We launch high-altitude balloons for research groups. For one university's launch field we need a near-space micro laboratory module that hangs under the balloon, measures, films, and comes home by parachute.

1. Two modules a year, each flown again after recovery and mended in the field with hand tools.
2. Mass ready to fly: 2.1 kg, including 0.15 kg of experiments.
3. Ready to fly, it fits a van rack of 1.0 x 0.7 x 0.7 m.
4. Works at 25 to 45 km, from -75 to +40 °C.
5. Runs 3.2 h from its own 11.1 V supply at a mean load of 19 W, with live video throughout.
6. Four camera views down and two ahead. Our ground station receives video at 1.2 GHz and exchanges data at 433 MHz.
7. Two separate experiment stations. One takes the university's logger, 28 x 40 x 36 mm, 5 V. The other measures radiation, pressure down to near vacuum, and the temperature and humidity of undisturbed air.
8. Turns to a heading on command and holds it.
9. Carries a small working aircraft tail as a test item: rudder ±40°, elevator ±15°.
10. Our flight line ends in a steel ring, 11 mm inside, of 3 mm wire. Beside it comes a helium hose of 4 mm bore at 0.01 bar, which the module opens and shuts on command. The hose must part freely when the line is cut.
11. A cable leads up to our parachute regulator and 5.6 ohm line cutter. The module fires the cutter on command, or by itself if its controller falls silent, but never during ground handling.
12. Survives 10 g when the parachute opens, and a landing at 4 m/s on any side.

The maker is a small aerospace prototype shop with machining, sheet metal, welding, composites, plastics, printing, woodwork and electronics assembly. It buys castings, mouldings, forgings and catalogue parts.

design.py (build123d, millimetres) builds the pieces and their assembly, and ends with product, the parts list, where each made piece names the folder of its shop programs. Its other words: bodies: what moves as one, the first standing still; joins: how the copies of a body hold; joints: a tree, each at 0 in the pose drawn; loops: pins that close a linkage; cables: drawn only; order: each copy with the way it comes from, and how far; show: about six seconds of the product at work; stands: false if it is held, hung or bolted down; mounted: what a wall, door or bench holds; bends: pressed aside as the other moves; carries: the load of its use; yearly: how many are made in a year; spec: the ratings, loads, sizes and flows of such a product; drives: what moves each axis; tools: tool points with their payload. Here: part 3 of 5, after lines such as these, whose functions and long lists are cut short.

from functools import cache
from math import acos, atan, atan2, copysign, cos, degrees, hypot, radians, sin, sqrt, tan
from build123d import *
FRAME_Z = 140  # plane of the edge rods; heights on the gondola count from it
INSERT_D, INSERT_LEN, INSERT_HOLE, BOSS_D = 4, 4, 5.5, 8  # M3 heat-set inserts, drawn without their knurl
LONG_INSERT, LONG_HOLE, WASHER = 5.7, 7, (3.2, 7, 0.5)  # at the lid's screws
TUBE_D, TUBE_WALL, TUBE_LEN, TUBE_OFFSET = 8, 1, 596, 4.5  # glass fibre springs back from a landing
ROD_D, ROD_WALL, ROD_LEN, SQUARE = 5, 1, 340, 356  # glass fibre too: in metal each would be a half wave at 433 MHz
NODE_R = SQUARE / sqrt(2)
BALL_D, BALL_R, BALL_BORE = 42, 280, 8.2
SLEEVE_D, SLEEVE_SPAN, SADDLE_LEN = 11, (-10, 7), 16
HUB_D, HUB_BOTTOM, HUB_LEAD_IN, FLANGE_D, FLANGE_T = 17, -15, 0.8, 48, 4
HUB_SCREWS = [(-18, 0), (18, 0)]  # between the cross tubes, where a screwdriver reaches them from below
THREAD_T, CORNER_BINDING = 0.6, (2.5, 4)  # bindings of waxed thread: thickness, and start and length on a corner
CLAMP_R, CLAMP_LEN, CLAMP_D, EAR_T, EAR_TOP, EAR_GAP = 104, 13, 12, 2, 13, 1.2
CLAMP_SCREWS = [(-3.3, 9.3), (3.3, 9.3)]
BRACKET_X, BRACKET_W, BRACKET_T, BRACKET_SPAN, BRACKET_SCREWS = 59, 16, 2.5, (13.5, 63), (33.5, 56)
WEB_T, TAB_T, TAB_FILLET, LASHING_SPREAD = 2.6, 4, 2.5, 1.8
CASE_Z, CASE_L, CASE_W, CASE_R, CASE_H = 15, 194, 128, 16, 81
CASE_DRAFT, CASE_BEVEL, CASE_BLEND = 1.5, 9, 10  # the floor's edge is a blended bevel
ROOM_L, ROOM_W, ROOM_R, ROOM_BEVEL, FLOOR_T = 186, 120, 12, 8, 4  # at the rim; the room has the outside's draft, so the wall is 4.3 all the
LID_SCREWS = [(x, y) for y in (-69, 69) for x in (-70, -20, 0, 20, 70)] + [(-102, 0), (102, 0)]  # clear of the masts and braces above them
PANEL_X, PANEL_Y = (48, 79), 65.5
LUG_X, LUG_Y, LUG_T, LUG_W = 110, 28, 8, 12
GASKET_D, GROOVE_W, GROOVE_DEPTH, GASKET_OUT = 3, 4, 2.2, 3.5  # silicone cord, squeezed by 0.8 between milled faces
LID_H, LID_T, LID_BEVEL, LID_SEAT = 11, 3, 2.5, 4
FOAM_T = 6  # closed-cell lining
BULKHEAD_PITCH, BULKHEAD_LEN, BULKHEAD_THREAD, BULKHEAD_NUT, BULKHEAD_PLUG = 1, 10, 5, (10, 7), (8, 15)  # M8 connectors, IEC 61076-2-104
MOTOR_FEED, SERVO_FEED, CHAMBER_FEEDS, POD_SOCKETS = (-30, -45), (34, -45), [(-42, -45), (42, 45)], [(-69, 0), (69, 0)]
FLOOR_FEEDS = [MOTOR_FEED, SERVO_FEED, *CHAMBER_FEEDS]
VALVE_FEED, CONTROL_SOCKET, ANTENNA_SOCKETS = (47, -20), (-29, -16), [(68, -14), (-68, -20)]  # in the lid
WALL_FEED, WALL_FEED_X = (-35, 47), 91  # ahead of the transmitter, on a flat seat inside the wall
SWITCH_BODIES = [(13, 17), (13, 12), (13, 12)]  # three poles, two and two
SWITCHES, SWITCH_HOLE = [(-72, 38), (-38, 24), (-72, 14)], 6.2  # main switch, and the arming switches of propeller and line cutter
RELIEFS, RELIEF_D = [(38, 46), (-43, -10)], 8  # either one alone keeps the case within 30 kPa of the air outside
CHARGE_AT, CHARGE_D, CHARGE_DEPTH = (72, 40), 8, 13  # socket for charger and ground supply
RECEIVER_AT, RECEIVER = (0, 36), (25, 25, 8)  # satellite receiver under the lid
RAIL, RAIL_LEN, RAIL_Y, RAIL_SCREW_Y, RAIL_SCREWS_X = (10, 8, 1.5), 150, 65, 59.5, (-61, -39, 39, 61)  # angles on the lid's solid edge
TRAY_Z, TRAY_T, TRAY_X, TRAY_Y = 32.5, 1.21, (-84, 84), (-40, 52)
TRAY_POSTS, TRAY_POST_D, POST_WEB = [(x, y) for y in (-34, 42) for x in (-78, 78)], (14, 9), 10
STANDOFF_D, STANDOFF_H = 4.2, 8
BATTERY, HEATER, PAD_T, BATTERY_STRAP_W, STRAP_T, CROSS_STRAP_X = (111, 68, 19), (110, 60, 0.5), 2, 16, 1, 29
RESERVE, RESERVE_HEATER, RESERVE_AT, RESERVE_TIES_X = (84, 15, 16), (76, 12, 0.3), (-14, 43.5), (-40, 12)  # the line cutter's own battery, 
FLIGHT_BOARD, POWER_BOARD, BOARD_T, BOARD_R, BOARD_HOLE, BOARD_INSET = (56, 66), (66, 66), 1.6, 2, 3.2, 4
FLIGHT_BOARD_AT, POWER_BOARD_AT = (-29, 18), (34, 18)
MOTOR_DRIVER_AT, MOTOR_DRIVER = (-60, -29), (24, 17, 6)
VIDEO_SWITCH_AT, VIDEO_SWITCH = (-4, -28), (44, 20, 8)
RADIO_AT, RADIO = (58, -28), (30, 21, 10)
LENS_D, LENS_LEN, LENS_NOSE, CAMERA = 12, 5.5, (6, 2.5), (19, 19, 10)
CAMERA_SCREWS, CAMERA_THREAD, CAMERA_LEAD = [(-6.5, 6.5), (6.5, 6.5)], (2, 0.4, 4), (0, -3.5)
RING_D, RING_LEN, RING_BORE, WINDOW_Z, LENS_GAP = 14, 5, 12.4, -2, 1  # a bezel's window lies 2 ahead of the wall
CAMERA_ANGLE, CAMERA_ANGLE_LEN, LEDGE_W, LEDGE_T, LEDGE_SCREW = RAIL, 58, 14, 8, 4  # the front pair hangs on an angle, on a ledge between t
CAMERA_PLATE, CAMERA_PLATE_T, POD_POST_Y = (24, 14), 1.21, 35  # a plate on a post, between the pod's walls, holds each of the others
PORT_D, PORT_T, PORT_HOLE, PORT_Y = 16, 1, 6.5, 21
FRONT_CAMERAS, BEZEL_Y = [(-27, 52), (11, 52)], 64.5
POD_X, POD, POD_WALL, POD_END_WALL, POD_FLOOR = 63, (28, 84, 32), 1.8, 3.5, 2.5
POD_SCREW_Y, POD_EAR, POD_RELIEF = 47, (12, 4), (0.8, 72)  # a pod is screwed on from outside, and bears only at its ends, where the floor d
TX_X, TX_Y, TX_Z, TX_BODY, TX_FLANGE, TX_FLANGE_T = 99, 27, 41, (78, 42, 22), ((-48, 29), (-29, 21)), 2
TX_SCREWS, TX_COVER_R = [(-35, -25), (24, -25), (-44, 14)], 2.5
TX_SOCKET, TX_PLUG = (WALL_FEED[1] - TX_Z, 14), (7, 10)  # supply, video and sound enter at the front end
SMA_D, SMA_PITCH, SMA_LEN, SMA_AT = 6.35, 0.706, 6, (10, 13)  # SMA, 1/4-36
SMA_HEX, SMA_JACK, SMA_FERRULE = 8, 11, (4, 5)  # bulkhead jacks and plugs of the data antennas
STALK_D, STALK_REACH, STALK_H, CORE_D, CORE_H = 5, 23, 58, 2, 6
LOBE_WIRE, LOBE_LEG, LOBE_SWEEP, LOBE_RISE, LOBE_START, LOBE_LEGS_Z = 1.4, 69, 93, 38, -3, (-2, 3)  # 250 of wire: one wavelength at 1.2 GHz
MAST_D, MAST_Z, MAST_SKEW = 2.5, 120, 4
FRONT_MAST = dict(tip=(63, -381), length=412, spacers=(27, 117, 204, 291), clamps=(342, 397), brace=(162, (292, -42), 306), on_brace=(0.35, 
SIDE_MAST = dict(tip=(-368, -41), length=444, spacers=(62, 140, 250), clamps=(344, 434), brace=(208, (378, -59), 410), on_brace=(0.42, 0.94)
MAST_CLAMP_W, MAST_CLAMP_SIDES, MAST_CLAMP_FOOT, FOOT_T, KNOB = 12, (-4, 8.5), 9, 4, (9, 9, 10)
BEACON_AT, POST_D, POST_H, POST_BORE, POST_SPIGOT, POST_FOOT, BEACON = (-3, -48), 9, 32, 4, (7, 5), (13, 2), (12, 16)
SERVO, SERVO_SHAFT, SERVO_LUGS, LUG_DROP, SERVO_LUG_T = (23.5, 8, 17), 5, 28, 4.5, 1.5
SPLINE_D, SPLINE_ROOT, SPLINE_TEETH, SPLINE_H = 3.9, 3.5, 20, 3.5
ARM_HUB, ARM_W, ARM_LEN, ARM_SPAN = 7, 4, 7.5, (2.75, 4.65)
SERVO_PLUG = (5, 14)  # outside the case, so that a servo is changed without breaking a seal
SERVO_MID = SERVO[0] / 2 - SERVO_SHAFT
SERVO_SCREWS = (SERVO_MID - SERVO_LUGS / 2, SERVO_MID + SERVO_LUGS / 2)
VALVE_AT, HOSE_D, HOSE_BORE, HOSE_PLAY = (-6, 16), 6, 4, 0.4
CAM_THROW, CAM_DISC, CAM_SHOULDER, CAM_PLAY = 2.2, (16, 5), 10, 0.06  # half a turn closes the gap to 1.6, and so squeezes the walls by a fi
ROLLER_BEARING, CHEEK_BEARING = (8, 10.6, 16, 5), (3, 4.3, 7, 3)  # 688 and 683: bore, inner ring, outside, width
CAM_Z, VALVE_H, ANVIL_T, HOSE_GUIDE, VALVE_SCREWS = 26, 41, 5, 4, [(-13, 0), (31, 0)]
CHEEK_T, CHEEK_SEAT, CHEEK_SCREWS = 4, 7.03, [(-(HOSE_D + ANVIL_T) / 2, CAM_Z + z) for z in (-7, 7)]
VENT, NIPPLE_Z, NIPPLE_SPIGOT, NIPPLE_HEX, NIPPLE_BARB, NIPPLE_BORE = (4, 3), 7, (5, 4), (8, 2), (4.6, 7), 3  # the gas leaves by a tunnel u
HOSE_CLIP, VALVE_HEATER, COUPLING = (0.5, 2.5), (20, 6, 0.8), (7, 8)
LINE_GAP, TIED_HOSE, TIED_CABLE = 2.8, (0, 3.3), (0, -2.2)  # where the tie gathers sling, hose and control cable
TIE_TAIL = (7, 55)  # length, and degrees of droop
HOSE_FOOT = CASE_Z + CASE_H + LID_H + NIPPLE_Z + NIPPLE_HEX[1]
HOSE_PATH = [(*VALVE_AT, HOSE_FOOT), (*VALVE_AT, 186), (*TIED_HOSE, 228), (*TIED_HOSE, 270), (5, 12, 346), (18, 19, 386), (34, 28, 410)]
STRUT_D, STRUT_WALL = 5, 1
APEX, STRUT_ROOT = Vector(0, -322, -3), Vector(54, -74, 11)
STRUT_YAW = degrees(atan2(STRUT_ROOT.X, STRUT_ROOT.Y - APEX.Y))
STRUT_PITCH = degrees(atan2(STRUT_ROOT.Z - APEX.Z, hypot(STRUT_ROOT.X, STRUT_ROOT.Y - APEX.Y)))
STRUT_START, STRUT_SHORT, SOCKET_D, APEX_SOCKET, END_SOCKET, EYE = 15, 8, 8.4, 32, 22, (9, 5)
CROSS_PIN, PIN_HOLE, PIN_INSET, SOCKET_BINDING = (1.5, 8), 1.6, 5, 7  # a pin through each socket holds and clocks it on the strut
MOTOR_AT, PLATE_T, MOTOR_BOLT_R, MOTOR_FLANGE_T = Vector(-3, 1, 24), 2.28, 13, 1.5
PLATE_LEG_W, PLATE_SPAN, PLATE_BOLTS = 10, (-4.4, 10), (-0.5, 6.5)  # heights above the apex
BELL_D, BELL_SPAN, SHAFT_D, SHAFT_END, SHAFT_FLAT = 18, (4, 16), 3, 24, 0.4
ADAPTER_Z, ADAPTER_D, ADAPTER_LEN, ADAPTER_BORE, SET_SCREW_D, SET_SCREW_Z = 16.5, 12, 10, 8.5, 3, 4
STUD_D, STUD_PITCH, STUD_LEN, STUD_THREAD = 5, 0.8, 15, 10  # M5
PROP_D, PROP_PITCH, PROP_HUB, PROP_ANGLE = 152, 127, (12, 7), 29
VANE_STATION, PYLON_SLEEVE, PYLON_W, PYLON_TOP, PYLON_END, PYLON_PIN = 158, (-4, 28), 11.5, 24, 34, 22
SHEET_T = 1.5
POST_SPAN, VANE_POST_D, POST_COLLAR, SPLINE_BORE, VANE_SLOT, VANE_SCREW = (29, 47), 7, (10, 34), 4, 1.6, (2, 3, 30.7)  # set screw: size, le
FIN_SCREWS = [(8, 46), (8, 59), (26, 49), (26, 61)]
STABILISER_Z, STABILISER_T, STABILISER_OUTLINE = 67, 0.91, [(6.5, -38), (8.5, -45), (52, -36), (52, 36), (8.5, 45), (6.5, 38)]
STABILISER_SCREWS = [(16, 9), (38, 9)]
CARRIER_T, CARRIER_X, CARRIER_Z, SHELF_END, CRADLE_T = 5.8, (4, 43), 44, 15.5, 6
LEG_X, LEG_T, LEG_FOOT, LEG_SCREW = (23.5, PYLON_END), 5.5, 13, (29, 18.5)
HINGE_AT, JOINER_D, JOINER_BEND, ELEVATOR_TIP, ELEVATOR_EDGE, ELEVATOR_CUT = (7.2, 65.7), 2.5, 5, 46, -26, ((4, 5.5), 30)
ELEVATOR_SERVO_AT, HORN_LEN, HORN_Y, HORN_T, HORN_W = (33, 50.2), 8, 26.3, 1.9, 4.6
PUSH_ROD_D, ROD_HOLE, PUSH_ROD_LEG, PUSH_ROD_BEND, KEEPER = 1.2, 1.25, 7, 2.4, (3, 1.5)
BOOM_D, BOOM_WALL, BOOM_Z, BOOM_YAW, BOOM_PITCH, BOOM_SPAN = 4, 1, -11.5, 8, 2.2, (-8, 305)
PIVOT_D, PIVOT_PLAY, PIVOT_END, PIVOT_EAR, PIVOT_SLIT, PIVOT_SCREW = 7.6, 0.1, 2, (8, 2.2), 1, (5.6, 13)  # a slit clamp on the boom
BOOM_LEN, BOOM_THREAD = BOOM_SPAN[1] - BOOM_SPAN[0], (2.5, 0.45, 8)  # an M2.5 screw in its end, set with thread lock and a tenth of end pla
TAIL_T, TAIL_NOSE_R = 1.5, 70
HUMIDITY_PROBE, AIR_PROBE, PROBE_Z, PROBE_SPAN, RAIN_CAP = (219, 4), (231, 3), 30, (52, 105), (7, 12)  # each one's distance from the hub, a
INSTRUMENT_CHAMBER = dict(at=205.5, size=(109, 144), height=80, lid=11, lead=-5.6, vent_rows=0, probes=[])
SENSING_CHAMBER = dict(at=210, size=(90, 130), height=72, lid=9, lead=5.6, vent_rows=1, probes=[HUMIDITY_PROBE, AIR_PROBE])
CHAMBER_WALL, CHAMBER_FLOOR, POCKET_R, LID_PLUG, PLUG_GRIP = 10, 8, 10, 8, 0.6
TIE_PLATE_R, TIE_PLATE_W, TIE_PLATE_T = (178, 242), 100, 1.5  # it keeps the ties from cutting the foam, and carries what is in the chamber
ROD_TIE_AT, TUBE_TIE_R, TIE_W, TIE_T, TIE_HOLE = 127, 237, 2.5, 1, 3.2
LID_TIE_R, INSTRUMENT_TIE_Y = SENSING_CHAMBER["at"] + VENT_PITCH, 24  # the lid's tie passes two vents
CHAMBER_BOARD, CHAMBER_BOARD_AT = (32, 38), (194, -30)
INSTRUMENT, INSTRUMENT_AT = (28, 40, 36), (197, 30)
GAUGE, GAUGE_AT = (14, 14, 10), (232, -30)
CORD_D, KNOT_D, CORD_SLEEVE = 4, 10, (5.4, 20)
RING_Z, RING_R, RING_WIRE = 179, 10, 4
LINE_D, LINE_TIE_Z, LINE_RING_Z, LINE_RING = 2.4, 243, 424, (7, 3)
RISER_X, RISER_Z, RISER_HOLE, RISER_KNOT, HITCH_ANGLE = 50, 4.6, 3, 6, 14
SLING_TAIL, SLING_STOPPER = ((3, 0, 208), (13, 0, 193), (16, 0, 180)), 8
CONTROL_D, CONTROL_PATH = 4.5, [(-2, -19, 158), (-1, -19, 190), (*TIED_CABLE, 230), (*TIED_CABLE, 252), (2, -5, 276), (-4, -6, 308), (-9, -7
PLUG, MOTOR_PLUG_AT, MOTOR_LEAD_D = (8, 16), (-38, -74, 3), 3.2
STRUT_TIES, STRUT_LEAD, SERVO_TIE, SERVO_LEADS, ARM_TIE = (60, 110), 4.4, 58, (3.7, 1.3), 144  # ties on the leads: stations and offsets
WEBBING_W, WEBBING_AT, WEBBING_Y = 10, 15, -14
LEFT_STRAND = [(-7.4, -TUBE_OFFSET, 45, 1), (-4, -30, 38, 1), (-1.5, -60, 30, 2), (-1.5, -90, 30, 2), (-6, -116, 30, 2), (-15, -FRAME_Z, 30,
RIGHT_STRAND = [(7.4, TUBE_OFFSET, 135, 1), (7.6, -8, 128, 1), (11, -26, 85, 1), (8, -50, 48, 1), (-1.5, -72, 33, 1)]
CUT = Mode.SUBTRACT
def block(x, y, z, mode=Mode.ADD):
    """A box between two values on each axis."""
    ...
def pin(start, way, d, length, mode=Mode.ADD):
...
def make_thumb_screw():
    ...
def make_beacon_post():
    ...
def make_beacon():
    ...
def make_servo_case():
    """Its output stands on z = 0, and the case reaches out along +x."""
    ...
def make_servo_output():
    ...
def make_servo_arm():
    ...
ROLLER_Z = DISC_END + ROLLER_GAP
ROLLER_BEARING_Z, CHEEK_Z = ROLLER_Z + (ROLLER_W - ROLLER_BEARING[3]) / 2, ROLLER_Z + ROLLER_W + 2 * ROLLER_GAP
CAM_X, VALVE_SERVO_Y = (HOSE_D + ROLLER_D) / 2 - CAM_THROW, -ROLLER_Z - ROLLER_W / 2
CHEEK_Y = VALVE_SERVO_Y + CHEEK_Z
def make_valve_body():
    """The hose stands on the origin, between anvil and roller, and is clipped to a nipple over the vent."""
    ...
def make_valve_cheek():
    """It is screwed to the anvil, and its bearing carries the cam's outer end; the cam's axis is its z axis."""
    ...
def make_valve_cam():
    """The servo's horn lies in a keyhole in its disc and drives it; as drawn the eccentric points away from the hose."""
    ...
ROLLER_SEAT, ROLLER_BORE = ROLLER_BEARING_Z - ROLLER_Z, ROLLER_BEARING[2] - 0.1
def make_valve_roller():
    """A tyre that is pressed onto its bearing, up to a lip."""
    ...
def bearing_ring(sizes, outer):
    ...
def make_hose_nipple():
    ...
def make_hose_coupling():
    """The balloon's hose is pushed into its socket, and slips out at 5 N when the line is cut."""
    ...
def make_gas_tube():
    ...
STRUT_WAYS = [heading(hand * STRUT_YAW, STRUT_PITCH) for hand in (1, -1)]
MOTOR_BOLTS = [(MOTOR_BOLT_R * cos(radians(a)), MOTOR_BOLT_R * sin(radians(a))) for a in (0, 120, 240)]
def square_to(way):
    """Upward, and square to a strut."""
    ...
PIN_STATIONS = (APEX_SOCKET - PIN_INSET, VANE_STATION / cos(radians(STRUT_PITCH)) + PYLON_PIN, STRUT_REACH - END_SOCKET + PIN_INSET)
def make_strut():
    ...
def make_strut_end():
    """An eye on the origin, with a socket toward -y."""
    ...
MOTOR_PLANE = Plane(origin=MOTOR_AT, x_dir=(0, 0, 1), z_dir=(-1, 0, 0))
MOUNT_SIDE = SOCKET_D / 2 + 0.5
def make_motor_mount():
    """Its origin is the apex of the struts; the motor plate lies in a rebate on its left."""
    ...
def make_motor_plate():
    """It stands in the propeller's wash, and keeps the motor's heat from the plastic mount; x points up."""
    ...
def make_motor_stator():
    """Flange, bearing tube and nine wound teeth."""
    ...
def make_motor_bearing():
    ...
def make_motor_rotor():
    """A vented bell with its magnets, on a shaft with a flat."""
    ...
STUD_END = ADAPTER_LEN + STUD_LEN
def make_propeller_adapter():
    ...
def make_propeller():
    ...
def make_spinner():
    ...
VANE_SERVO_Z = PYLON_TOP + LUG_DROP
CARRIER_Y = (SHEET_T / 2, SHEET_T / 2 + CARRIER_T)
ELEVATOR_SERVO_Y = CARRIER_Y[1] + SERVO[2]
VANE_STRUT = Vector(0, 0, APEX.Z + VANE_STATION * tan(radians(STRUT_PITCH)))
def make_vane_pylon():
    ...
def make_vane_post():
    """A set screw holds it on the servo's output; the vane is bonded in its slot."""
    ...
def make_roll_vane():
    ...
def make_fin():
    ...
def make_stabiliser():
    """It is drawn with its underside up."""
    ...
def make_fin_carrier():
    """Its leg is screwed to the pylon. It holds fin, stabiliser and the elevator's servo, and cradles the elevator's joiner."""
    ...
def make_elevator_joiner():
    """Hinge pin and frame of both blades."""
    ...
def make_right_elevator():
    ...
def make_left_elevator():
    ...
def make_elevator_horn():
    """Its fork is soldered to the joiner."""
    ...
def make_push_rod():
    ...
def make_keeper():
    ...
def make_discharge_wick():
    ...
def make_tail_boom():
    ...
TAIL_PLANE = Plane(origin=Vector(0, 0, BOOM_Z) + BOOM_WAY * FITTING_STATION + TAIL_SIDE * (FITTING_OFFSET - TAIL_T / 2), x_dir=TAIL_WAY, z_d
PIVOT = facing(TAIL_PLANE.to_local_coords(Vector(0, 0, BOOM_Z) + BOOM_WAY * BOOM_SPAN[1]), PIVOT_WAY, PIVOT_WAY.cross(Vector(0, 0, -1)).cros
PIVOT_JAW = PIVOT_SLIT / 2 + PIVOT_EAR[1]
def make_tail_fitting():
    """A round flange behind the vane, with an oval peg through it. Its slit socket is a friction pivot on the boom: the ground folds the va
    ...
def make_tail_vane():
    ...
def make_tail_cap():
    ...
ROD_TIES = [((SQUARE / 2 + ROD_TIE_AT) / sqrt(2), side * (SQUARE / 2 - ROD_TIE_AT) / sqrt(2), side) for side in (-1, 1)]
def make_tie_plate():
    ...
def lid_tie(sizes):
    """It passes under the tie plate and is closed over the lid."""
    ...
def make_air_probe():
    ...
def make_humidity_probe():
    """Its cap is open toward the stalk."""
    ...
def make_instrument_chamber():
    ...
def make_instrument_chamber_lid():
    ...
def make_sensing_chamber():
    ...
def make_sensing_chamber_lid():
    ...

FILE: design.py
# ---------------------------------------------------------------- rigging

HITCH_R = (RING_WIRE + LINE_D) / 2
HITCH = Pos(0, 0, RING_Z) * Rot(-HITCH_ANGLE, 0, 0) * Pos(0, 0, -RING_R) * Rot(90, 0, 0)  # on the ring's wire, with z along it
BRIDLE_Z = RING_Z - RING_R + HITCH_R + (LINE_D + CORD_D) / 2 + 0.1

BRIDLE_SHOULDER, BRIDLE_KNOT = Vector(98, -22, 139), Vector(LUG_X, -LUG_Y, CASE_Z + CASE_H + 12)


def make_riser_cord():
    """Taut from a deck rail to a hitch on the ring, and back. The two risers carry the gondola, so hose and cable keep their length when it hangs."""
    z = LID_TOP + RISER_Z
    with BuildPart() as part:
        with Locations(HITCH):
            Torus(HITCH_R, LINE_D / 2 + 0.1)
        for side in (-1, 1):
            x = side * RISER_X
            swept(bent_path([(x, -RAIL_Y - 2, z), (x, -RAIL_Y + RAIL[2] + 1.6, z), HITCH.position + Vector(side * HITCH_R, 0, 0)], [3]), LINE_D)
            with Locations((x, -RAIL_Y - RISER_KNOT / 2 + 0.4, z)):
                Sphere(RISER_KNOT / 2, rotation=(0, 80, 0))
    return part.part


def make_bridle_cord():
    """A slack back-up to the risers, from a lug at one end of the case through the ring to the lug at the other, knotted above and below each."""
    half = [Vector(LUG_X, -LUG_Y, CASE_Z + CASE_H - LUG_T - 4), BRIDLE_KNOT, BRIDLE_SHOULDER, Vector(7, -CORD_D / 2 - 0.05, BRIDLE_Z)]
    with BuildPart() as part:
        swept(bent_path(half + [Vector(-p.X, p.Y, p.Z) for p in reversed(half)], [6, 14, 12, 12, 14, 6]), CORD_D)
        for x in (-LUG_X, LUG_X):
            with Locations((x, -LUG_Y, CASE_Z + CASE_H + 6)):
                Sphere(KNOT_D / 2, rotation=(0, 80, 0))
            with Locations((x, -LUG_Y, CASE_Z + CASE_H - LUG_T - 3.4)):
                Sphere(KNOT_D / 2 - 1, rotation=(0, 80, 0))
    return part.part


def make_cord_sleeve():
    return tube(CORD_SLEEVE[0], (CORD_SLEEVE[0] - CORD_D) / 2, CORD_SLEEVE[1])


def make_bridle_ring():
    with BuildPart() as part:
        Torus(RING_R, RING_WIRE / 2, rotation=(0, 90, 0))
    return part.part


def make_suspension_sling():
    """A loop of cord through the bridle ring and the flight line's ring; its tail ends in a stopper."""
    # It is spliced in place; the splice isn't drawn
    low, high = RING_Z + RING_R, LINE_RING_Z - LINE_RING[0]
    under, over = (RING_WIRE + LINE_D) / 2, (LINE_RING[1] + LINE_D) / 2
    with BuildLine(Plane.XZ) as line:
        for side in (-1, 1):
            Spline((side * under, low), (side * LINE_GAP, LINE_TIE_Z), (side * 4.5, high - 25), (side * over, high), tangents=[(0, 1), (0, 1)])
        ThreePointArc((-under, low), (0, low - under), (under, low))
        ThreePointArc((-over, high), (0, high + over), (over, high))
    start, neck, end = map(Vector, SLING_TAIL)
    with BuildPart() as part:
        swept(line.wire(), LINE_D)
        pin(start, neck - start, LINE_D - 0.4, (neck - start).length + 2)
        pin(neck, end - neck, SLING_STOPPER, (end - neck).length)
    return part.part


def make_line_tie():
    """Its tail hangs from its head."""
    length, droop = TIE_TAIL
    with BuildPart() as part:
        add(tie_round([(LINE_GAP, 0, LINE_D), (*TIED_HOSE, HOSE_D), (-LINE_GAP, 0, LINE_D), (*TIED_CABLE, CONTROL_D)], (1, 0)))
        with Locations(Pos(LINE_GAP + LINE_D + TIE_T, 0, 0) * Rot(0, droop, 0)):
            block((0, length), sides(TIE_W), sides(TIE_T))
    return part.part


def make_line_ring():
    with BuildPart() as part:
        Torus(LINE_RING[0], LINE_RING[1] / 2, rotation=(0, 90, 0))
    return part.part


def make_hand_strap():
    """Webbing with an eye round each cross tube; the two strands are sewn together below the hub."""
    with BuildPart() as part:
        for strand, arm in ((LEFT_STRAND, -LOWER_WAY), (RIGHT_STRAND, UPPER_WAY)):
            for x, z, twist, thickness in strand:
                with BuildSketch(Plane(origin=(x, WEBBING_Y, z), z_dir=(0, 0, 1), x_dir=heading(90 - twist))):
                    Rectangle(WEBBING_W, thickness)
            loft()
            start = arm * (WEBBING_AT - WEBBING_W / 2 - 0.3) + Vector(0, 0, strand[0][1])
            pin(start, arm, TUBE_D + 2 * STRAP_T + 0.4, WEBBING_W + 0.6)
            pin(start - arm, arm, TUBE_D, 2 * WEBBING_W, CUT)
    return part.part


def make_plug(d, length):
    with BuildPart() as part:
        extrude(rounded(d, d * 0.7, 1), length)
    return part.part


# ---------------------------------------------------------------- standard parts

PAN_HEADS, NUTS = {2: (4, 1.6), 2.2: (4.2, 1.8), 2.5: (5, 2.1), 3: (5.6, 2.4)}, {2: (4, 1.6), 3: (5.5, 2.4), 6: (10, 3)}


def make_screw(d, length):
    head, height = PAN_HEADS[d]
    point, tip = (1.76, 0.2) if d == 2.2 else (0.12 * d, 0.38 * d)
    with BuildPart() as part:
        turned([(0, -length), (tip, -length), (d / 2, point - length), (d / 2, 0), (head / 2, 0), (head / 2, 0.45 * height), (0.3 * head, height), (0, height)])
        for size in ((0.9 * d, 0.2 * d), (0.2 * d, 0.9 * d)):
            block(sides(size[0]), sides(size[1]), (0.45 * height, height), CUT)
    return part.part


def make_nut(d):
    with BuildPart() as part:
        extrude(hexagon(NUTS[d][0]), NUTS[d][1])
        Hole(d / 2)
    return part.part


def make_set_screw(d, length):
    with BuildPart() as part:
        turned([(0, -length), (0.38 * d, -length), (d / 2, 0.12 * d - length), (d / 2, 0), (0, 0)])
        extrude(hexagon({2: 0.9, 3: 1.5}[d]), -0.39 * length, mode=CUT)
    return part.part


def make_cross_pin():
    with BuildPart() as part:
        pins([(0, 0)], 0, *CROSS_PIN)
        chamfer(part.edges().filter_by(GeomType.CIRCLE), 0.15)
    return part.part


def make_washer():
    bore_d, d, thickness = WASHER
    return tube(d, (d - bore_d) / 2, thickness)


def make_insert(length=INSERT_LEN):
    with BuildPart() as part:
        pins([(0, 0)], 0, INSERT_D, -length)
        Hole(1.5)
    return part.part


# ---------------------------------------------------------------- where each copy stands

UP, DOWN, FLIP = Vector(0, 0, 1), Vector(0, 0, -1), Rot(180, 0, 0)
FRAME = Pos(0, 0, FRAME_Z)
CASE = FRAME * Pos(0, 0, CASE_Z)
LID = CASE * Pos(0, 0, CASE_H)
DECK = LID * Pos(0, 0, LID_H)
TRAY = CASE * Pos(0, 0, TRAY_Z)
SHELF = TRAY * Pos(0, 0, TRAY_T)
BOARDS = [TRAY * Pos(*at, STANDOFF_H) for at in (FLIGHT_BOARD_AT, POWER_BOARD_AT)]
ARMS = [FRAME * Rot(0, 0, angle) for angle in (45, 225, 315, 135)]  # the lower tube's two arms, then the upper tube's
ARM_AXES = [arm * Pos(0, 0, z) for arm, z in zip(ARMS, (-TUBE_OFFSET, -TUBE_OFFSET, TUBE_OFFSET, TUBE_OFFSET))]
CLAMPS = [axis * Pos(CLAMP_R, 0, 0) for axis in ARM_AXES]
PODS = [CASE * Pos(x, 0, -POD[2]) for x in (-POD_X, POD_X)]
POD_HALVES = [pod * Rot(0, 0, angle) for pod in PODS for angle in (180, 0)]
PORTS = [half * Pos(0, PORT_Y, 0) for half in POD_HALVES]
BEZELS = [CASE * facing((x, -BEZEL_Y, z), (0, 1, 0), (-1, 0, 0)) for x, z in FRONT_CAMERAS]
CAMERAS = [port * Pos(0, 0, POD_SHOULDER) for port in PORTS] + [bezel * Pos(0, 0, FRONT_SHOULDER) for bezel in BEZELS]
CAMERA_POSTS = [half * Pos(0, POD_POST_Y, POD_BACK) for half in POD_HALVES]
LEDGE = CASE * Pos(LEDGE_INSERT)
RESERVE_SEAT = TRAY * Pos(*RESERVE_AT, -PAD_T - RESERVE[2])
FEEDS = [CASE * Pos(*at, FLOOR_T) for at in FLOOR_FEEDS] + [CASE * facing((WALL_FEED_X, *WALL_FEED), (-1, 0, 0)), DECK * Pos(*VALVE_FEED)]  # motor, servos, chambers, transmitter, valve
BULKHEADS = [CASE * Pos(*at, FLOOR_T) for at in POD_SOCKETS] + [DECK * Pos(*CONTROL_SOCKET, -LID_T) * FLIP]
BULKHEAD_PLUGS = [place * Pos(0, 0, BULKHEAD_THREAD - BULKHEAD_LEN) * FLIP for place in BULKHEADS]
WALL_SEATS = [CASE * facing((x, side * PANEL_Y, z), (0, side, 0)) for x, side, z in WALL_SCREWS]
TRANSMITTER = CASE * facing((TX_X, TX_Y, TX_Z), (1, 0, 0), (0, 1, 0))
STALK = CASE * Pos(TX_X + SMA_AT[1], TX_Y + TX_BODY[0] / 2 + STALK_REACH, TX_Z + SMA_AT[0] + STALK_H)
VALVE = DECK * Pos(*VALVE_AT)
MOUNT = FRAME * Pos(APEX)
MOTOR = MOUNT * Location(MOTOR_PLANE)
ROTOR = MOTOR * Rot(0, 0, -PROP_ANGLE)
STRUT_ENDS = [FRAME * Pos(hand * STRUT_ROOT.X, STRUT_ROOT.Y, STRUT_ROOT.Z) * Rot(0, 0, -hand * STRUT_YAW) for hand in (1, -1)]
VANE = FRAME * Pos(APEX.X, APEX.Y) * Rot(0, 0, 90 - STRUT_YAW) * Pos(VANE_STATION, 0, 0)
UPRIGHT = VANE * Location(Plane.XZ) * Pos(0, 0, -SHEET_T / 2)
SERVOS = [VANE * Pos(0, 0, VANE_SERVO_Z), VANE * facing((ELEVATOR_SERVO_AT[0], ELEVATOR_SERVO_Y, ELEVATOR_SERVO_AT[1]), (0, 1, 0), (-1, 0, 0)),
          VALVE * facing((CAM_X, VALVE_SERVO_Y, CAM_Z), (0, 1, 0), (1, 0, 0))]  # roll vane, elevator, gas valve
ROLLER, CHEEK = SERVOS[2] * Pos(CAM_THROW, 0, ROLLER_Z), SERVOS[2] * Pos(0, 0, CHEEK_Z)
VALVE_FILM = SERVOS[2] * facing((SERVO_MID, -SERVO[1] / 2, 4 - SERVO[2]), (0, -1, 0), (1, 0, 0))
RAILS = [DECK * Rot(0, 0, angle) * Pos(0, -RAIL_Y, 0) for angle in (0, 180)]
HOSE_END = FRAME * facing(HOSE_PATH[-1], Vector(HOSE_PATH[-1]) - Vector(HOSE_PATH[-2]))
TX_FRONT = TRANSMITTER * facing((-TX_BODY[0] / 2 - 1, *TX_SOCKET), (-1, 0, 0), (0, 0, 1))
CARRIER_SEAT = VANE * facing((LEG_SCREW[0], PYLON_W / 2, LEG_SCREW[1]), (0, 1, 0))
RIGHT_STRUT = VANE * Pos(VANE_STRUT) * Rot(0, -STRUT_PITCH, 0)
ELEVATOR = VANE * Pos(HINGE_AT[0], 0, HINGE_AT[1])
LINK_PINS = [VANE * facing((x, HORN_Y, HINGE_AT[1] - HORN_LEN), (0, -1, 0)) for x in (HINGE_AT[0], ELEVATOR_SERVO_AT[0])]
TAIL = FRAME * Location(TAIL_PLANE)
TAIL_PIVOT = TAIL * PIVOT
STRUT_SEATS = [MOUNT * facing(way * station, way, square_to(way)) for way in STRUT_WAYS for station in PIN_STATIONS]  # right strut, then left
CHAMBER_ARMS = [arm * Pos(0, 0, ROD_D / 2) for arm in (ARMS[1], ARMS[0])]  # instrument chamber, sensing chamber
CHAMBERS = [arm * Pos(sizes["at"], 0, 0) for arm, sizes in zip(CHAMBER_ARMS, (INSTRUMENT_CHAMBER, SENSING_CHAMBER))]
PLATES = [arm * Pos(0, 0, CHAMBER_FLOOR + TIE_PLATE_T) for arm in CHAMBER_ARMS]
PROBES = [CHAMBER_ARMS[1] * facing((r, PROBE_SPAN[0], PROBE_Z), (0, 1, 0)) for r, _ in SENSING_CHAMBER["probes"]]
LID_TIES = [arm * Pos(LID_TIE_R, 0, 0) * Rot(0, 0, 90) for arm in CHAMBER_ARMS]


def leaning(i, k):
    """Tips a lining panel to the draft of the wall that lies toward (i, k)."""
    rim = Pos(i * ROOM_L / 2, k * ROOM_W / 2, CASE_H)
    return CASE * rim * Rot(-k * CASE_DRAFT, i * CASE_DRAFT, 0) * rim.inverse()


def crossing(start, way, y):
    """Where a strut or boom crosses the edge rod at y, turned halfway between the two."""
    x = start.X + way.X * (y - start.Y) / way.Y
    return FRAME * Pos(x, y, 0) * Rot(0, 0, degrees(atan2(abs(way.Y), abs(way.X))) / 2 * (1 if way.X > 0 else -1) - 90) * Rot(90, 0, 0)


def spacer_places(place, sizes):
    """The spacers on a mast, then those on its brace; each leans about the rod that it sits on."""
    start, corner = map(Vector, brace_corners(sizes)[0][1:3])
    seats = [(Vector(s, 0, 0), Vector(1, 0, 0), sizes["lean"][0]) for s in sizes["spacers"]]
    seats += [(start + (corner - start) * share, (corner - start).normalized(), sizes["lean"][1]) for share in sizes["on_brace"]]
    return [FRAME * place * facing(at, way, UP.cross(way)) * Rot(0, 0, lean) for at, way, lean in seats]


SPACERS = [spacer_places(place, sizes) for place, sizes in zip(MASTS, (FRONT_MAST, SIDE_MAST))]
SLEEVE_WAY = (BRIDLE_SHOULDER - BRIDLE_KNOT).normalized()
SERVO_PLUGS = [FRAME * facing((SERVO_FEED[0] + dx, SERVO_FEED[1] - 17, 3), (0, -1, 0), (1, 0, 0)) for dx in (-4, 4)] + [SERVOS[2] * Pos(11, 0, -SERVO[2] - 5) * FLIP]

PLACES = {
    "Cross tube": [axis * facing((-TUBE_LEN / 2, 0, 0), (1, 0, 0)) for axis in ARM_AXES[::2]],
    "Edge rod": [FRAME * Rot(0, 0, angle) * facing((-ROD_LEN / 2, -SQUARE / 2, 0), (1, 0, 0), (0, -1, 0)) for angle in (0, 90, 180, 270)],
    "Corner fitting": [arm * Pos(NODE_R, 0, 0) * Rot(roll, 0, 0) for arm, roll in zip(ARMS, (0, 0, 180, 180))],
    "Buffer ball": [axis * facing((BALL_R, 0, 0), (1, 0, 0)) for axis in ARM_AXES],
    "Corner binding": [axis * facing((NODE_R + CORNER_BINDING[0], 0, 0), (1, 0, 0)) for axis in ARM_AXES],
    "End plug": [axis * facing((TUBE_LEN / 2, 0, 0), (1, 0, 0)) for axis in ARM_AXES],
    "Tube clamp": CLAMPS,
    "Clamp screw": [clamp * facing((x, -WEB_T / 2, z), (0, -1, 0)) for clamp in CLAMPS for x, z in CLAMP_SCREWS],
    "Clamp nut": [clamp * facing((x, WEB_T / 2 + EAR_GAP + 2 * EAR_T, z), (0, 1, 0), (1, 0, 0)) for clamp in CLAMPS for x, z in CLAMP_SCREWS],
    "Upper bracket": [FRAME, FRAME * Rot(0, 0, 180)],
    "Lower bracket": [FRAME, FRAME * Rot(0, 0, 180)],
    "Bracket screw": [seat * Pos(0, 0, BRACKET_T) for seat in WALL_SEATS],
    "Hub screw": [CASE * Pos(*at, -FLANGE_T) * FLIP for at in HUB_SCREWS],
    "Case insert": WALL_SEATS + [TRAY * Pos(*at) for at in TRAY_POSTS] + [TRANSMITTER * Pos(*at) for at in TX_SCREWS] + [LEDGE] + [CASE * Pos(*at) * FLIP for at in POD_SCREWS + HUB_SCREWS],
    "Rim insert": [LID * Pos(*at) for at in LID_SCREWS],
    "Feed through": FEEDS,
    "Bulkhead socket": BULKHEADS,
    "Bulkhead plug": BULKHEAD_PLUGS,
    "Antenna socket": [DECK * Pos(*at, -LID_T) for at in ANTENNA_SOCKETS],
    "Antenna plug": [DECK * Pos(*at, SMA_JACK - LID_T - SMA_LEN) for at in ANTENNA_SOCKETS],
    "End foam": [leaning(i, 0) * facing((x, 0, 0), (1, 0, 0), (0, 1, 0)) for i, x in ((-1, -ROOM_L / 2), (1, ROOM_L / 2 - FOAM_T))],
    "Lid washer": [LID * Pos(*at, LID_SEAT) for at in LID_SCREWS],
    "Lid screw": [LID * Pos(*at, LID_SEAT + WASHER[2]) for at in LID_SCREWS],
    "Switch nut": [DECK * Pos(*at) for at in SWITCHES],
    "Lid insert": [DECK * Pos(*at) for at in LID_INSERTS],
    "Deck screw": [DECK * Pos(*at, FOOT_T) for at in LID_INSERTS],
    "Relief valve": [DECK * Pos(*at) for at in RELIEFS],
    "Deck rail": RAILS,
    "Rail insert": [DECK * Pos(*at) for at in RAIL_INSERTS],
    "Rail screw": [DECK * Pos(*at, RAIL[2]) for at in RAIL_INSERTS],
    "Reserve tie": [TRAY * Pos(x, RESERVE_AT[1], 0) * Rot(0, 0, 90) for x in RESERVE_TIES_X],
    "Tray screw": [SHELF * Pos(*at) for at in TRAY_POSTS],
    "Grommet": [TRAY * Pos(*at) for at in TRAY_WAYS],
    "Standoff": [TRAY * Pos(*at) for at in STANDOFFS],
    "Board screw": [TRAY * Pos(*at, STANDOFF_H + BOARD_T) for at in STANDOFFS],
    "Camera pod": PODS,
    "Pod insert": CAMERA_POSTS,
    "Pod screw": [CASE * Pos(*at, -POD_EAR[1]) * FLIP for at in POD_SCREWS],
    "Port ring": PORTS,
    "Bezel": BEZELS,
    "Window": PORTS + [bezel * Pos(0, 0, WINDOW_Z) for bezel in BEZELS],
    "Camera": CAMERAS,
    "Camera plate": [half * Pos(0, 0, POD_BACK) for half in POD_HALVES],
    "Camera screw": [place * Pos(*at, CAMERA[2] + holder) for place, holder in zip(CAMERAS, [CAMERA_PLATE_T] * len(PORTS) + [CAMERA_ANGLE[2]] * len(BEZELS)) for at in CAMERA_SCREWS],
    "Holder screw": [post * Pos(0, 0, CAMERA_PLATE_T) for post in CAMERA_POSTS] + [LEDGE * Pos(0, 0, CAMERA_ANGLE[2])],
    "Transmitter screw": [TRANSMITTER * Pos(*at, TX_FLANGE_T) for at in TX_SCREWS],
    "Antenna lobe": [STALK * Rot(0, 0, LOBE_START + angle) for angle in range(0, 360, 90)],
    "Brace binding": [FRAME * place * Pos(s, 0, 0) for place, sizes in zip(MASTS, (FRONT_MAST, SIDE_MAST)) for s in (sizes["brace"][0] - 8, sizes["brace"][2] + 8)],
    "Antenna spacer": SPACERS[0] + SPACERS[1],
    "Spacer bead": SPACERS[0] + SPACERS[1],
    "Tip sleeve": [FRAME * place for place in MASTS],
    "Mast clamp": [FRAME * place for place in MAST_CLAMPS],
    "Clamp insert": [FRAME * place * facing((MAST_CLAMP_SIDES[1], 0, MAST_Z - LID_TOP), (1, 0, 0)) for place in MAST_CLAMPS],
    "Thumb screw": [FRAME * place * facing((MAST_D / 2 + KNOB[2], 0, MAST_Z - LID_TOP), (1, 0, 0)) for place in MAST_CLAMPS],
    "Servo case": SERVOS,
    "Servo output": SERVOS,
    "Servo screw": [servo * Pos(x, 0, SERVO_LUG_T - LUG_DROP) for servo in SERVOS for x in SERVO_SCREWS],
    "Servo arm": SERVOS[1:],
    "Horn screw": [servo * Pos(0, 0, ARM_SPAN[1]) for servo in SERVOS[1:]],
    "Servo plug": SERVO_PLUGS,
    "Cheek screw": [VALVE * facing((x, CHEEK_Y + CHEEK_T, z), (0, 1, 0)) for x, z in CHEEK_SCREWS],
    "Strut": [MOUNT * facing(way * STRUT_START, way, square_to(way)) for way in STRUT_WAYS],
    "Cross pin": [STRUT_SEATS[k] * facing((CROSS_PIN[1] / 2, 0, 0), (-1, 0, 0)) for k in (0, 3, 1, 2, 5)],  # motor mount, pylon, strut ends
    "Socket binding": [STRUT_SEATS[k] * Pos(0, 0, -SOCKET_BINDING / 2) for k in (0, 3, 2, 5)],
    "Strut end": STRUT_ENDS,
    "Strut screw": [end * Pos(0, 0, EYE[1] / 2 + TAB_T) for end in STRUT_ENDS],
    "Strut nut": [end * Pos(0, 0, -EYE[1] / 2) * FLIP for end in STRUT_ENDS],
    "Strut lashing": [crossing(APEX, way, -SQUARE / 2) for way in STRUT_WAYS],
    "Motor bearing": [MOTOR * Pos(0, 0, z) for z in (0.5, BELL_SPAN[1] - 4.5)],
    "Motor screw": [MOTOR * Pos(*at, MOTOR_FLANGE_T) for at in MOTOR_BOLTS],
    "Motor nut": [MOTOR * Pos(*at, -PLATE_T) * FLIP for at in MOTOR_BOLTS],
    "Plate screw": [MOTOR * Pos(z - MOTOR_AT.Z, 0, 0) for z in PLATE_BOLTS],
    "Plate nut": [MOUNT * facing((MOUNT_SIDE, MOTOR_AT.Y, z), (1, 0, 0), (0, 0, 1)) for z in PLATE_BOLTS],
    "Stabiliser screw": [VANE * Pos(*at, STABILISER_Z + STABILISER_T) for at in STABILISER_SCREWS],
    "Motor lead tie": [MOUNT * facing(STRUT_WAYS[1] * s, STRUT_WAYS[1], STRUT_WAYS[1].cross(UP).cross(STRUT_WAYS[1])) for s in STRUT_TIES],
    "Chamber lead tie": [axis * facing((ARM_TIE, 0, 0), (1, 0, 0), (0, sizes["lead"], -1)) for axis, sizes in zip(ARM_AXES[1::-1], (INSTRUMENT_CHAMBER, SENSING_CHAMBER))],
    "Tie plate": [arm * Pos(0, 0, CHAMBER_FLOOR) for arm in CHAMBER_ARMS],
    "Fin screw": [UPRIGHT * Pos(*at, SHEET_T) for at in FIN_SCREWS],
    "Keeper": [place * Pos(0, 0, 0.2) for place in LINK_PINS],
    "Discharge wick": [VANE * facing((CARRIER_X[1] + 1, CARRIER_Y[0], 50), (0, 1, 0), heading(90, -5)), VANE * Pos(40, -16, STABILISER_Z + STABILISER_T) * Rot(0, 0, 10)],
    "Rod tie": [arm * Pos(r, y, 0) * Rot(0, 0, side * 45) for arm in (ARMS[1], ARMS[0]) for r, y, side in ROD_TIES],
    "Tube tie": [arm * Pos(TUBE_TIE_R, 0, 0) * Rot(0, 0, 90) for arm in (ARMS[1], ARMS[0])],
    "Chamber board": [plate * Pos(*CHAMBER_BOARD_AT) for plate in PLATES],
    "Instrument tie": [arm * Pos(INSTRUMENT_AT[0], INSTRUMENT_TIE_Y) for arm in CHAMBER_ARMS],
    "Riser cord": [FRAME, FRAME * Rot(0, 0, 180)],
    "Bridle cord": [FRAME, FRAME * Rot(0, 0, 180)],
    "Cord sleeve": [FRAME * facing([a * b for a, b in zip(BRIDLE_KNOT + SLEEVE_WAY * 5, (i, k, 1))], [a * b for a, b in zip(SLEEVE_WAY, (i, k, 1))]) for k in (1, -1) for i in (1, -1)],
}


def spread(name, shape):
    return [place * shape for place in PLACES[name]]


if __name__ == "__main__":
    m3_screw, insert, m2_nut = make_screw(3, 6), make_insert(), make_nut(2)
    assembly = Compound(children=[
        FRAME * Pos(0, 0, LINE_RING_Z) * make_line_ring(),  # Line ring-1
        FRAME * make_suspension_sling(),  # Suspension sling-1
        FRAME * Pos(0, 0, RING_Z) * make_bridle_ring(),  # Bridle ring-1
        *spread("Riser cord", make_riser_cord()),  # Riser cord
        *spread("Bridle cord", make_bridle_cord()),  # Bridle cord
        *spread("Cord sleeve", make_cord_sleeve()),  # Cord sleeve
        FRAME * Pos(0, 0, LINE_TIE_Z) * make_line_tie(),  # Line tie-1
        FRAME * make_hub(),  # Hub-1
        *spread("Cross tube", make_cross_tube()),  # Cross tube
        *spread("Edge rod", make_edge_rod()),  # Edge rod
        *spread("Corner fitting", make_corner_fitting()),  # Corner fitting
        *spread("Corner binding", binding(SLEEVE_D, CORNER_BINDING[1])),  # Corner binding
        *spread("Buffer ball", make_buffer_ball()),  # Buffer ball
        *spread("End plug", make_end_plug()),  # End plug
        *spread("Tube clamp", make_tube_clamp()),  # Tube clamp
        *spread("Clamp screw", make_screw(2, 10)),  # Clamp screw
        *spread("Clamp nut", m2_nut),  # Clamp nut
        *spread("Upper bracket", make_upper_bracket()),  # Upper bracket
        *spread("Lower bracket", make_lower_bracket()),  # Lower bracket
        *spread("Bracket screw", m3_screw),  # Bracket screw
        *spread("Hub screw", make_screw(3, 8)),  # Hub screw
        FRAME * make_hand_strap(),  # Hand strap-1
        CASE * make_case(),  # Case-1
        *spread("Case insert", insert),  # Case insert
        *spread("Rim insert", make_insert(LONG_INSERT)),  # Rim insert
        *spread("Feed through", make_feed_through()),  # Feed through

        *spread("Bulkhead socket", make_bulkhead_socket()),  # Bulkhead socket
        *spread("Bulkhead plug", make_bulkhead_plug()),  # Bulkhead plug
        *spread("Antenna socket", make_antenna_socket()),  # Antenna socket
        *spread("Antenna plug", make_antenna_plug()),  # Antenna plug
        CASE * Pos(0, 0, FLOOR_T) * make_floor_foam(),  # Floor foam-1
        leaning(0, -1) * Location(Plane.XZ.offset(ROOM_W / 2 - FOAM_T)) * make_front_foam(),  # Front foam-1
        leaning(0, 1) * Location(Plane.XZ.offset(-ROOM_W / 2)) * make_rear_foam(),  # Rear foam-1
        *spread("End foam", make_end_foam()),  # End foam
        LID * Pos(0, 0, GASKET_D / 2 - GROOVE_DEPTH) * make_gasket(),  # Gasket-1
        LID * make_lid(),  # Lid-1
        LID * Pos(0, 0, -FOAM_T) * make_lid_foam(),  # Lid foam-1
        *spread("Lid washer", make_washer()),  # Lid washer
        *spread("Lid screw", make_screw(3, 10)),  # Lid screw
        *spread("Lid insert", insert),  # Lid insert
        *spread("Deck screw", make_screw(3, 8)),  # Deck screw
        *spread("Deck rail", make_deck_rail()),  # Deck rail
        *spread("Rail insert", insert),  # Rail insert
        *spread("Rail screw", m3_screw),  # Rail screw
        DECK * Pos(*SWITCHES[0]) * make_toggle_switch(*SWITCH_BODIES[0]),  # Main switch-1
        DECK * Pos(*SWITCHES[1]) * make_toggle_switch(*SWITCH_BODIES[1]),  # Arming switch-1
        DECK * Pos(*SWITCHES[2]) * make_toggle_switch(*SWITCH_BODIES[2]),  # Cutter switch-1
        *spread("Switch nut", make_nut(6)),  # Switch nut
        *spread("Relief valve", make_relief_valve()),  # Relief valve
        DECK * Pos(*CHARGE_AT) * make_charge_socket(),  # Charge socket-1
        DECK * Pos(*RECEIVER_AT, -LID_T - RECEIVER[2]) * unit(RECEIVER, 2),  # Satellite receiver-1
        TRAY * make_tray(),  # Tray-1
        *spread("Tray screw", m3_screw),  # Tray screw
        *spread("Standoff", tube(STANDOFF_D, 0.6, STANDOFF_H)),  # Standoff
        BOARDS[0] * make_flight_board(),  # Flight board-1
        BOARDS[1] * make_power_board(),  # Power board-1
        *spread("Board screw", m3_screw),  # Board screw
        *spread("Grommet", make_grommet()),  # Grommet
        TRAY * Pos(0, 0, -PAD_T) * make_battery_pad(),  # Battery pad-1
        TRAY * Pos(0, 0, -PAD_T - BATTERY[2]) * make_battery(),  # Battery-1
        TRAY * Pos(0, 0, -PAD_T - BATTERY[2] - HEATER[2]) * unit(HEATER, 3),  # Battery heater-1
        TRAY * strap(BATTERY[0]),  # Battery strap-1
        TRAY * Pos(CROSS_STRAP_X, 0, 0) * Rot(0, 0, 90) * strap(BATTERY[1], crosses=True),  # Cross strap-1
        TRAY * Pos(*RESERVE_AT, -PAD_T) * make_reserve_pad(),  # Reserve pad-1
        RESERVE_SEAT * make_reserve_battery(),  # Reserve battery-1
        RESERVE_SEAT * Pos(0, 0, -RESERVE_HEATER[2]) * unit(RESERVE_HEATER),  # Reserve heater-1
        *spread("Reserve tie", band(RESERVE[1], -PAD_T - RESERVE[2] - RESERVE_HEATER[2], TRAY_T, 0.3)),  # Reserve tie
        SHELF * Pos(*MOTOR_DRIVER_AT) * unit(MOTOR_DRIVER),  # Motor driver-1
        SHELF * Pos(*VIDEO_SWITCH_AT) * unit(VIDEO_SWITCH),  # Video switch-1
        SHELF * Pos(*RADIO_AT) * unit(RADIO),  # Data radio-1
        *spread("Camera pod", make_camera_pod()),  # Camera pod
        *spread("Pod insert", insert),  # Pod insert
        *spread("Pod screw", make_screw(3, 8)),  # Pod screw
        *spread("Port ring", make_port_ring()),  # Port ring
        *spread("Bezel", make_bezel()),  # Bezel
        *spread("Window", make_window()),  # Window
        *spread("Camera", make_camera()),  # Camera
        *spread("Camera plate", make_camera_plate()),  # Camera plate
        LEDGE * Pos(0, ANGLE_SCREW_Y, CAMERA_ANGLE[2]) * FLIP * make_camera_angle(),  # Camera angle-1
        *spread("Camera screw", make_screw(CAMERA_THREAD[0], 4)),  # Camera screw
        *spread("Holder screw", m3_screw),  # Holder screw
        TRANSMITTER * make_transmitter(),  # Video transmitter-1
        *spread("Transmitter screw", m3_screw),  # Transmitter screw
        TX_FRONT * make_plug(*TX_PLUG),  # Transmitter plug-1
        STALK * make_antenna_stalk(),  # Antenna stalk-1
        *spread("Antenna lobe", make_antenna_lobe()),  # Antenna lobe
        STALK * Rot(0, 0, LOBE_START) * make_antenna_potting(),  # Antenna potting-1
        FRAME * MASTS[0] * make_front_mast(),  # Front mast-1
        FRAME * MASTS[1] * make_side_mast(),  # Side mast-1
        FRAME * MASTS[0] * make_front_brace(),  # Front brace-1
        FRAME * MASTS[1] * make_side_brace(),  # Side brace-1
        *spread("Brace binding", make_brace_binding()),  # Brace binding
        *spread("Antenna spacer", make_antenna_spacer()),  # Antenna spacer
        *spread("Spacer bead", make_spacer_bead()),  # Spacer bead
        *spread("Tip sleeve", make_tip_sleeve()),  # Tip sleeve
        *spread("Mast clamp", make_mast_clamp()),  # Mast clamp
        *spread("Clamp insert", insert),  # Clamp insert
        *spread("Thumb screw", make_thumb_screw()),  # Thumb screw
        DECK * Pos(*BEACON_AT) * make_beacon_post(),  # Beacon post-1
        DECK * Pos(*BEACON_AT, POST_H) * make_beacon(),  # Beacon-1
        VALVE * make_valve_body(),  # Valve body-1
        SERVOS[2] * make_valve_cam(),  # Valve cam-1
        ROLLER * make_valve_roller(),  # Valve roller-1
        ROLLER * Pos(0, 0, ROLLER_SEAT) * bearing_ring(ROLLER_BEARING, False),  # Roller bearing inner-1
        ROLLER * Pos(0, 0, ROLLER_SEAT) * bearing_ring(ROLLER_BEARING, True),  # Roller bearing outer-1
        CHEEK * make_valve_cheek(),  # Valve cheek-1
        CHEEK * Pos(0, 0, CHEEK_T - CHEEK_BEARING[3]) * bearing_ring(CHEEK_BEARING, False),  # Cheek bearing inner-1
        CHEEK * Pos(0, 0, CHEEK_T - CHEEK_BEARING[3]) * bearing_ring(CHEEK_BEARING, True),  # Cheek bearing outer-1
        *spread("Cheek screw", make_screw(2.2, 9.5)),  # Cheek screw
        VALVE_FILM * unit(VALVE_HEATER),  # Valve heater-1
        VALVE * Pos(0, 0, NIPPLE_Z) * make_hose_nipple(),  # Hose nipple-1
        FRAME * Pos(*VALVE_AT, HOSE_FOOT + 1) * tube(HOSE_D + 2 * HOSE_CLIP[0] - 0.2, *HOSE_CLIP),  # Hose clip-1
        HOSE_END * make_hose_coupling(),  # Hose coupling-1
        FRAME * make_gas_tube(),  # Gas tube-1
        *spread("Servo case", make_servo_case()),  # Servo case
        *spread("Servo output", make_servo_output()),  # Servo output
        *spread("Servo screw", make_screw(2.2, 6.5)),  # Servo screw
        *spread("Horn screw", make_screw(2, 6)),  # Horn screw
        *spread("Servo arm", make_servo_arm()),  # Servo arm
        *spread("Servo plug", make_plug(*SERVO_PLUG)),  # Servo plug
        *spread("Strut", make_strut()),  # Strut
        *spread("Strut end", make_strut_end()),  # Strut end
        *spread("Cross pin", make_cross_pin()),  # Cross pin
        *spread("Socket binding", binding(SOCKET_D, SOCKET_BINDING)),  # Socket binding
        *spread("Strut screw", make_screw(3, 12)),  # Strut screw
        *spread("Strut nut", make_nut(3)),  # Strut nut
        *spread("Strut lashing", make_strut_lashing()),  # Strut lashing
        MOUNT * make_motor_mount(),  # Motor mount-1
        MOTOR * Pos(0, 0, -PLATE_T) * make_motor_plate(),  # Motor plate-1
        *spread("Plate screw", make_screw(2, 10)),  # Plate screw
        *spread("Plate nut", m2_nut),  # Plate nut
        MOTOR * make_motor_stator(),  # Motor stator-1
        *spread("Motor bearing", make_motor_bearing()),  # Motor bearing
        ROTOR * make_motor_rotor(),  # Motor rotor-1
        *spread("Motor screw", make_screw(2, 6)),  # Motor screw
        *spread("Motor nut", m2_nut),  # Motor nut
        ROTOR * Pos(0, 0, ADAPTER_Z) * make_propeller_adapter(),  # Propeller adapter-1
        ROTOR * facing((SHAFT_D / 2 - SHAFT_FLAT + 4, 0, ADAPTER_Z + SET_SCREW_Z), (1, 0, 0)) * make_set_screw(SET_SCREW_D, 4),  # Set screw-1
        ROTOR * Pos(0, 0, ADAPTER_Z + ADAPTER_LEN) * make_propeller(),  # Propeller-1
        ROTOR * Pos(0, 0, ADAPTER_Z + ADAPTER_LEN + PROP_HUB[1]) * make_spinner(),  # Spinner-1
        VANE * make_vane_pylon(),  # Vane pylon-1
        VANE * make_vane_post(),  # Vane post-1
        VANE * facing((0, SPLINE_D / 2 + VANE_SCREW[1], VANE_SCREW[2]), (0, 1, 0)) * make_set_screw(*VANE_SCREW[:2]),  # Vane screw-1
        UPRIGHT * make_roll_vane(),  # Roll vane-1
        VANE * make_fin_carrier(),  # Fin carrier-1
        CARRIER_SEAT * insert,  # Pylon insert-1
        CARRIER_SEAT * Pos(0, 0, LEG_T) * make_screw(3, 10),  # Carrier screw-1
        UPRIGHT * make_fin(),  # Fin-1
        *spread("Fin screw", make_screw(2.2, 6.5)),  # Fin screw
        VANE * Pos(0, 0, STABILISER_Z + STABILISER_T) * FLIP * make_stabiliser(),  # Stabiliser-1
        *spread("Stabiliser screw", make_screw(2.2, 6.5)),  # Stabiliser screw
        ELEVATOR * make_elevator_joiner(),  # Elevator joiner-1
        ELEVATOR * Pos(0, 0, -SHEET_T / 2) * make_right_elevator(),  # Right elevator-1
        ELEVATOR * Pos(0, 0, -SHEET_T / 2) * make_left_elevator(),  # Left elevator-1
        ELEVATOR * Location(Plane.XZ.offset(-HORN_Y - HORN_T)) * make_elevator_horn(),  # Elevator horn-1
        ELEVATOR * Pos(0, HORN_Y + HORN_T + PUSH_ROD_BEND + 0.2, -HORN_LEN) * make_push_rod(),  # Push rod-1
        *spread("Keeper", make_keeper()),  # Keeper
        *spread("Discharge wick", make_discharge_wick()),  # Discharge wick
        FRAME * facing(Vector(0, 0, BOOM_Z) + BOOM_WAY * BOOM_SPAN[0], BOOM_WAY) * make_tail_boom(),  # Tail boom-1
        crossing(Vector(0, 0, BOOM_Z), BOOM_WAY, SQUARE / 2) * make_tail_lashing(),  # Tail lashing-1
        TAIL * make_tail_fitting(),  # Tail fitting-1
        TAIL_PIVOT * facing((PIVOT_SCREW[0], PIVOT_JAW, PIVOT_SCREW[1]), (0, 1, 0)) * make_screw(2, 8),  # Pivot screw-1
        TAIL_PIVOT * facing((PIVOT_SCREW[0], -PIVOT_JAW, PIVOT_SCREW[1]), (0, -1, 0), (0, 0, 1)) * m2_nut,  # Pivot nut-1
        TAIL_PIVOT * Pos(0, 0, -PIVOT_END - PIVOT_PLAY) * FLIP * make_screw(BOOM_THREAD[0], 8),  # Boom screw-1
        TAIL * make_tail_vane(),  # Tail vane-1
        TAIL * Pos(0, 0, TAIL_T) * make_tail_cap(),  # Tail cap-1
        CHAMBERS[0] * make_instrument_chamber(),  # Instrument chamber-1
        CHAMBERS[0] * Pos(0, 0, INSTRUMENT_CHAMBER["height"] - INSTRUMENT_CHAMBER["lid"]) * make_instrument_chamber_lid(),  # Instrument chamber lid-1
        CHAMBERS[1] * make_sensing_chamber(),  # Sensing chamber-1
        CHAMBERS[1] * Pos(0, 0, SENSING_CHAMBER["height"] - SENSING_CHAMBER["lid"]) * make_sensing_chamber_lid(),  # Sensing chamber lid-1
        *spread("Tie plate", make_tie_plate()),  # Tie plate
        *spread("Rod tie", make_rod_tie()),  # Rod tie
        *spread("Tube tie", make_tube_tie()),  # Tube tie
        *spread("Chamber board", make_chamber_board()),  # Chamber board
        PLATES[0] * Pos(*INSTRUMENT_AT) * unit(INSTRUMENT, 3),  # Test instrument-1
        PLATES[1] * Pos(*INSTRUMENT_AT) * unit(INSTRUMENT, 3),  # Radiation counter-1
        PLATES[1] * Pos(*GAUGE_AT) * unit(GAUGE),  # Vacuum gauge-1
        PROBES[0] * make_humidity_probe(),  # Humidity probe-1
        PROBES[1] * make_air_probe(),  # Air probe-1
        *spread("Instrument tie", band(INSTRUMENT[0], CHAMBER_FLOOR, CHAMBER_FLOOR + TIE_PLATE_T + INSTRUMENT[2], 0.3)),  # Instrument tie
        LID_TIES[0] * lid_tie(INSTRUMENT_CHAMBER),  # Instrument lid tie-1
        LID_TIES[1] * lid_tie(SENSING_CHAMBER),  # Sensing lid tie-1
        FRAME * facing(MOTOR_PLUG_AT, (1, 0, 0), (0, 0, 1)) * make_plug(*PLUG),  # Motor plug-1
        FRAME * Pos(CONTROL_PATH[-1]) * make_plug(*PLUG),  # Flight line plug-1
        *spread("Motor lead tie", lead_tie(STRUT_D, STRUT_LEAD, MOTOR_LEAD_D + 0.3)),  # Motor lead tie
        RIGHT_STRUT * facing((SERVO_TIE, 0, 0), (1, 0, 0), (0, 1, 0)) * lead_tie(STRUT_D, SERVO_LEADS[0], 5.4),  # Servo lead tie-1
        *spread("Chamber lead tie", lead_tie(TUBE_D, 5.7, 2.8)),  # Chamber lead tie
    ])


# ---------------------------------------------------------------- the product


def made(name, material, finish, **more):
    return {name: dict(folder=name.lower().replace(" ", "_"), material=material, finish=finish, **more)}


def bought(name, what, finish=None, material=None, grams=None, **more):
    given = dict(finish=finish, material=material, grams=grams)
    return {name: dict(bought=what, **{k: v for k, v in given.items() if v}, **more)}


def thread(male, d, pitch, start, end):
    return {"male": male, "d": d, "pitch": pitch, "from": list(start), "to": list(end)}


BLACK, WHITE, BLUE, TAN, STAINLESS = "black plastic", "white plastic", "#1d55a6 paint", "#d2a96e plastic", "stainless steel"
SWITCH_NAME, SWITCH_THREAD = "miniature toggle switch with locking lever and panel seal, 28 V", [thread(True, 6, 0.75, (0, 0, 5), (0, 0, -LID_T))]
SERVO_NAME = "slim micro servo 5 V 0.2 N m, 180 degrees, 280:1 spur gears in low-temperature grease, ball bearing, potentiometer"
MOTOR_NAME = "brushless outrunner motor 1811, 1500 KV, 11.1 V 4 A, sensorless, two ball bearings"
# Machine screws have a nylon locking patch; the spinner, which the reversing motor could undo, gets thread lock
PIECES = {
    **made("Hub", "PA6", WHITE),
    **made("Corner fitting", "ASA", "#b8322c plastic"),
    **made("Buffer ball", "foam", "#f4cc14 plastic"),
    **made("End plug", "ABS", BLACK),
    **made("Tube clamp", "ASA", BLACK),
    **made("Upper bracket", "ASA", BLACK),
    **made("Lower bracket", "ASA", BLACK),
    **made("Case", "ASA", BLUE),
    **made("Lid", "ASA", BLUE),
    **made("Deck rail", "aluminium 6063-T6", "aluminium"),
    **{k: v for name in ("Floor foam", "Front foam", "Rear foam", "End foam", "Lid foam", "Battery pad", "Reserve pad") for k, v in made(name, "foam", "light grey plastic").items()},
    **made("Tray", "aluminium 5052-H32", "aluminium"),
    **made("Flight board", "FR4", "green plastic"),
    **made("Power board", "FR4", "green plastic"),
    **made("Chamber board", "FR4", "green plastic"),
    **made("Camera pod", "ASA", BLACK),
    **made("Port ring", "aluminium 6061-T6", "aluminium"),
    **made("Bezel", "aluminium 6061-T6", "black paint"),
    **made("Camera plate", "aluminium 5052-H32", "aluminium"),
    **made("Camera angle", "aluminium 6063-T6", "aluminium"),
    **made("Antenna lobe", "copper", "black paint"),
    **made("Front mast", "bamboo", "white paint"),
    **made("Side mast", "bamboo", "white paint"),
    **made("Front brace", "ASA", WHITE),
    **made("Side brace", "ASA", WHITE),
    **made("Antenna spacer", "plywood", "maple"),
    **made("Mast clamp", "ASA", WHITE),
    **made("Beacon post", "ASA", WHITE),
    **made("Valve body", "ASA", WHITE),
    **made("Valve cheek", "ASA", WHITE),
    **made("Valve cam", "aluminium 6061-T6", "aluminium"),
    **made("Valve roller", "acetal (POM)", BLACK),
    **made("Strut", "aluminium 7075-T6", "black paint"),
    **made("Strut end", "ASA", BLACK),
    **made("Motor mount", "ASA", BLACK),
    **made("Motor plate", "aluminium 7075-T6", "black paint"),
    **made("Propeller adapter", "aluminium 6061-T6", "aluminium", threads=[thread(True, STUD_D, STUD_PITCH, (0, 0, STUD_END), (0, 0, STUD_END - STUD_THREAD))]),
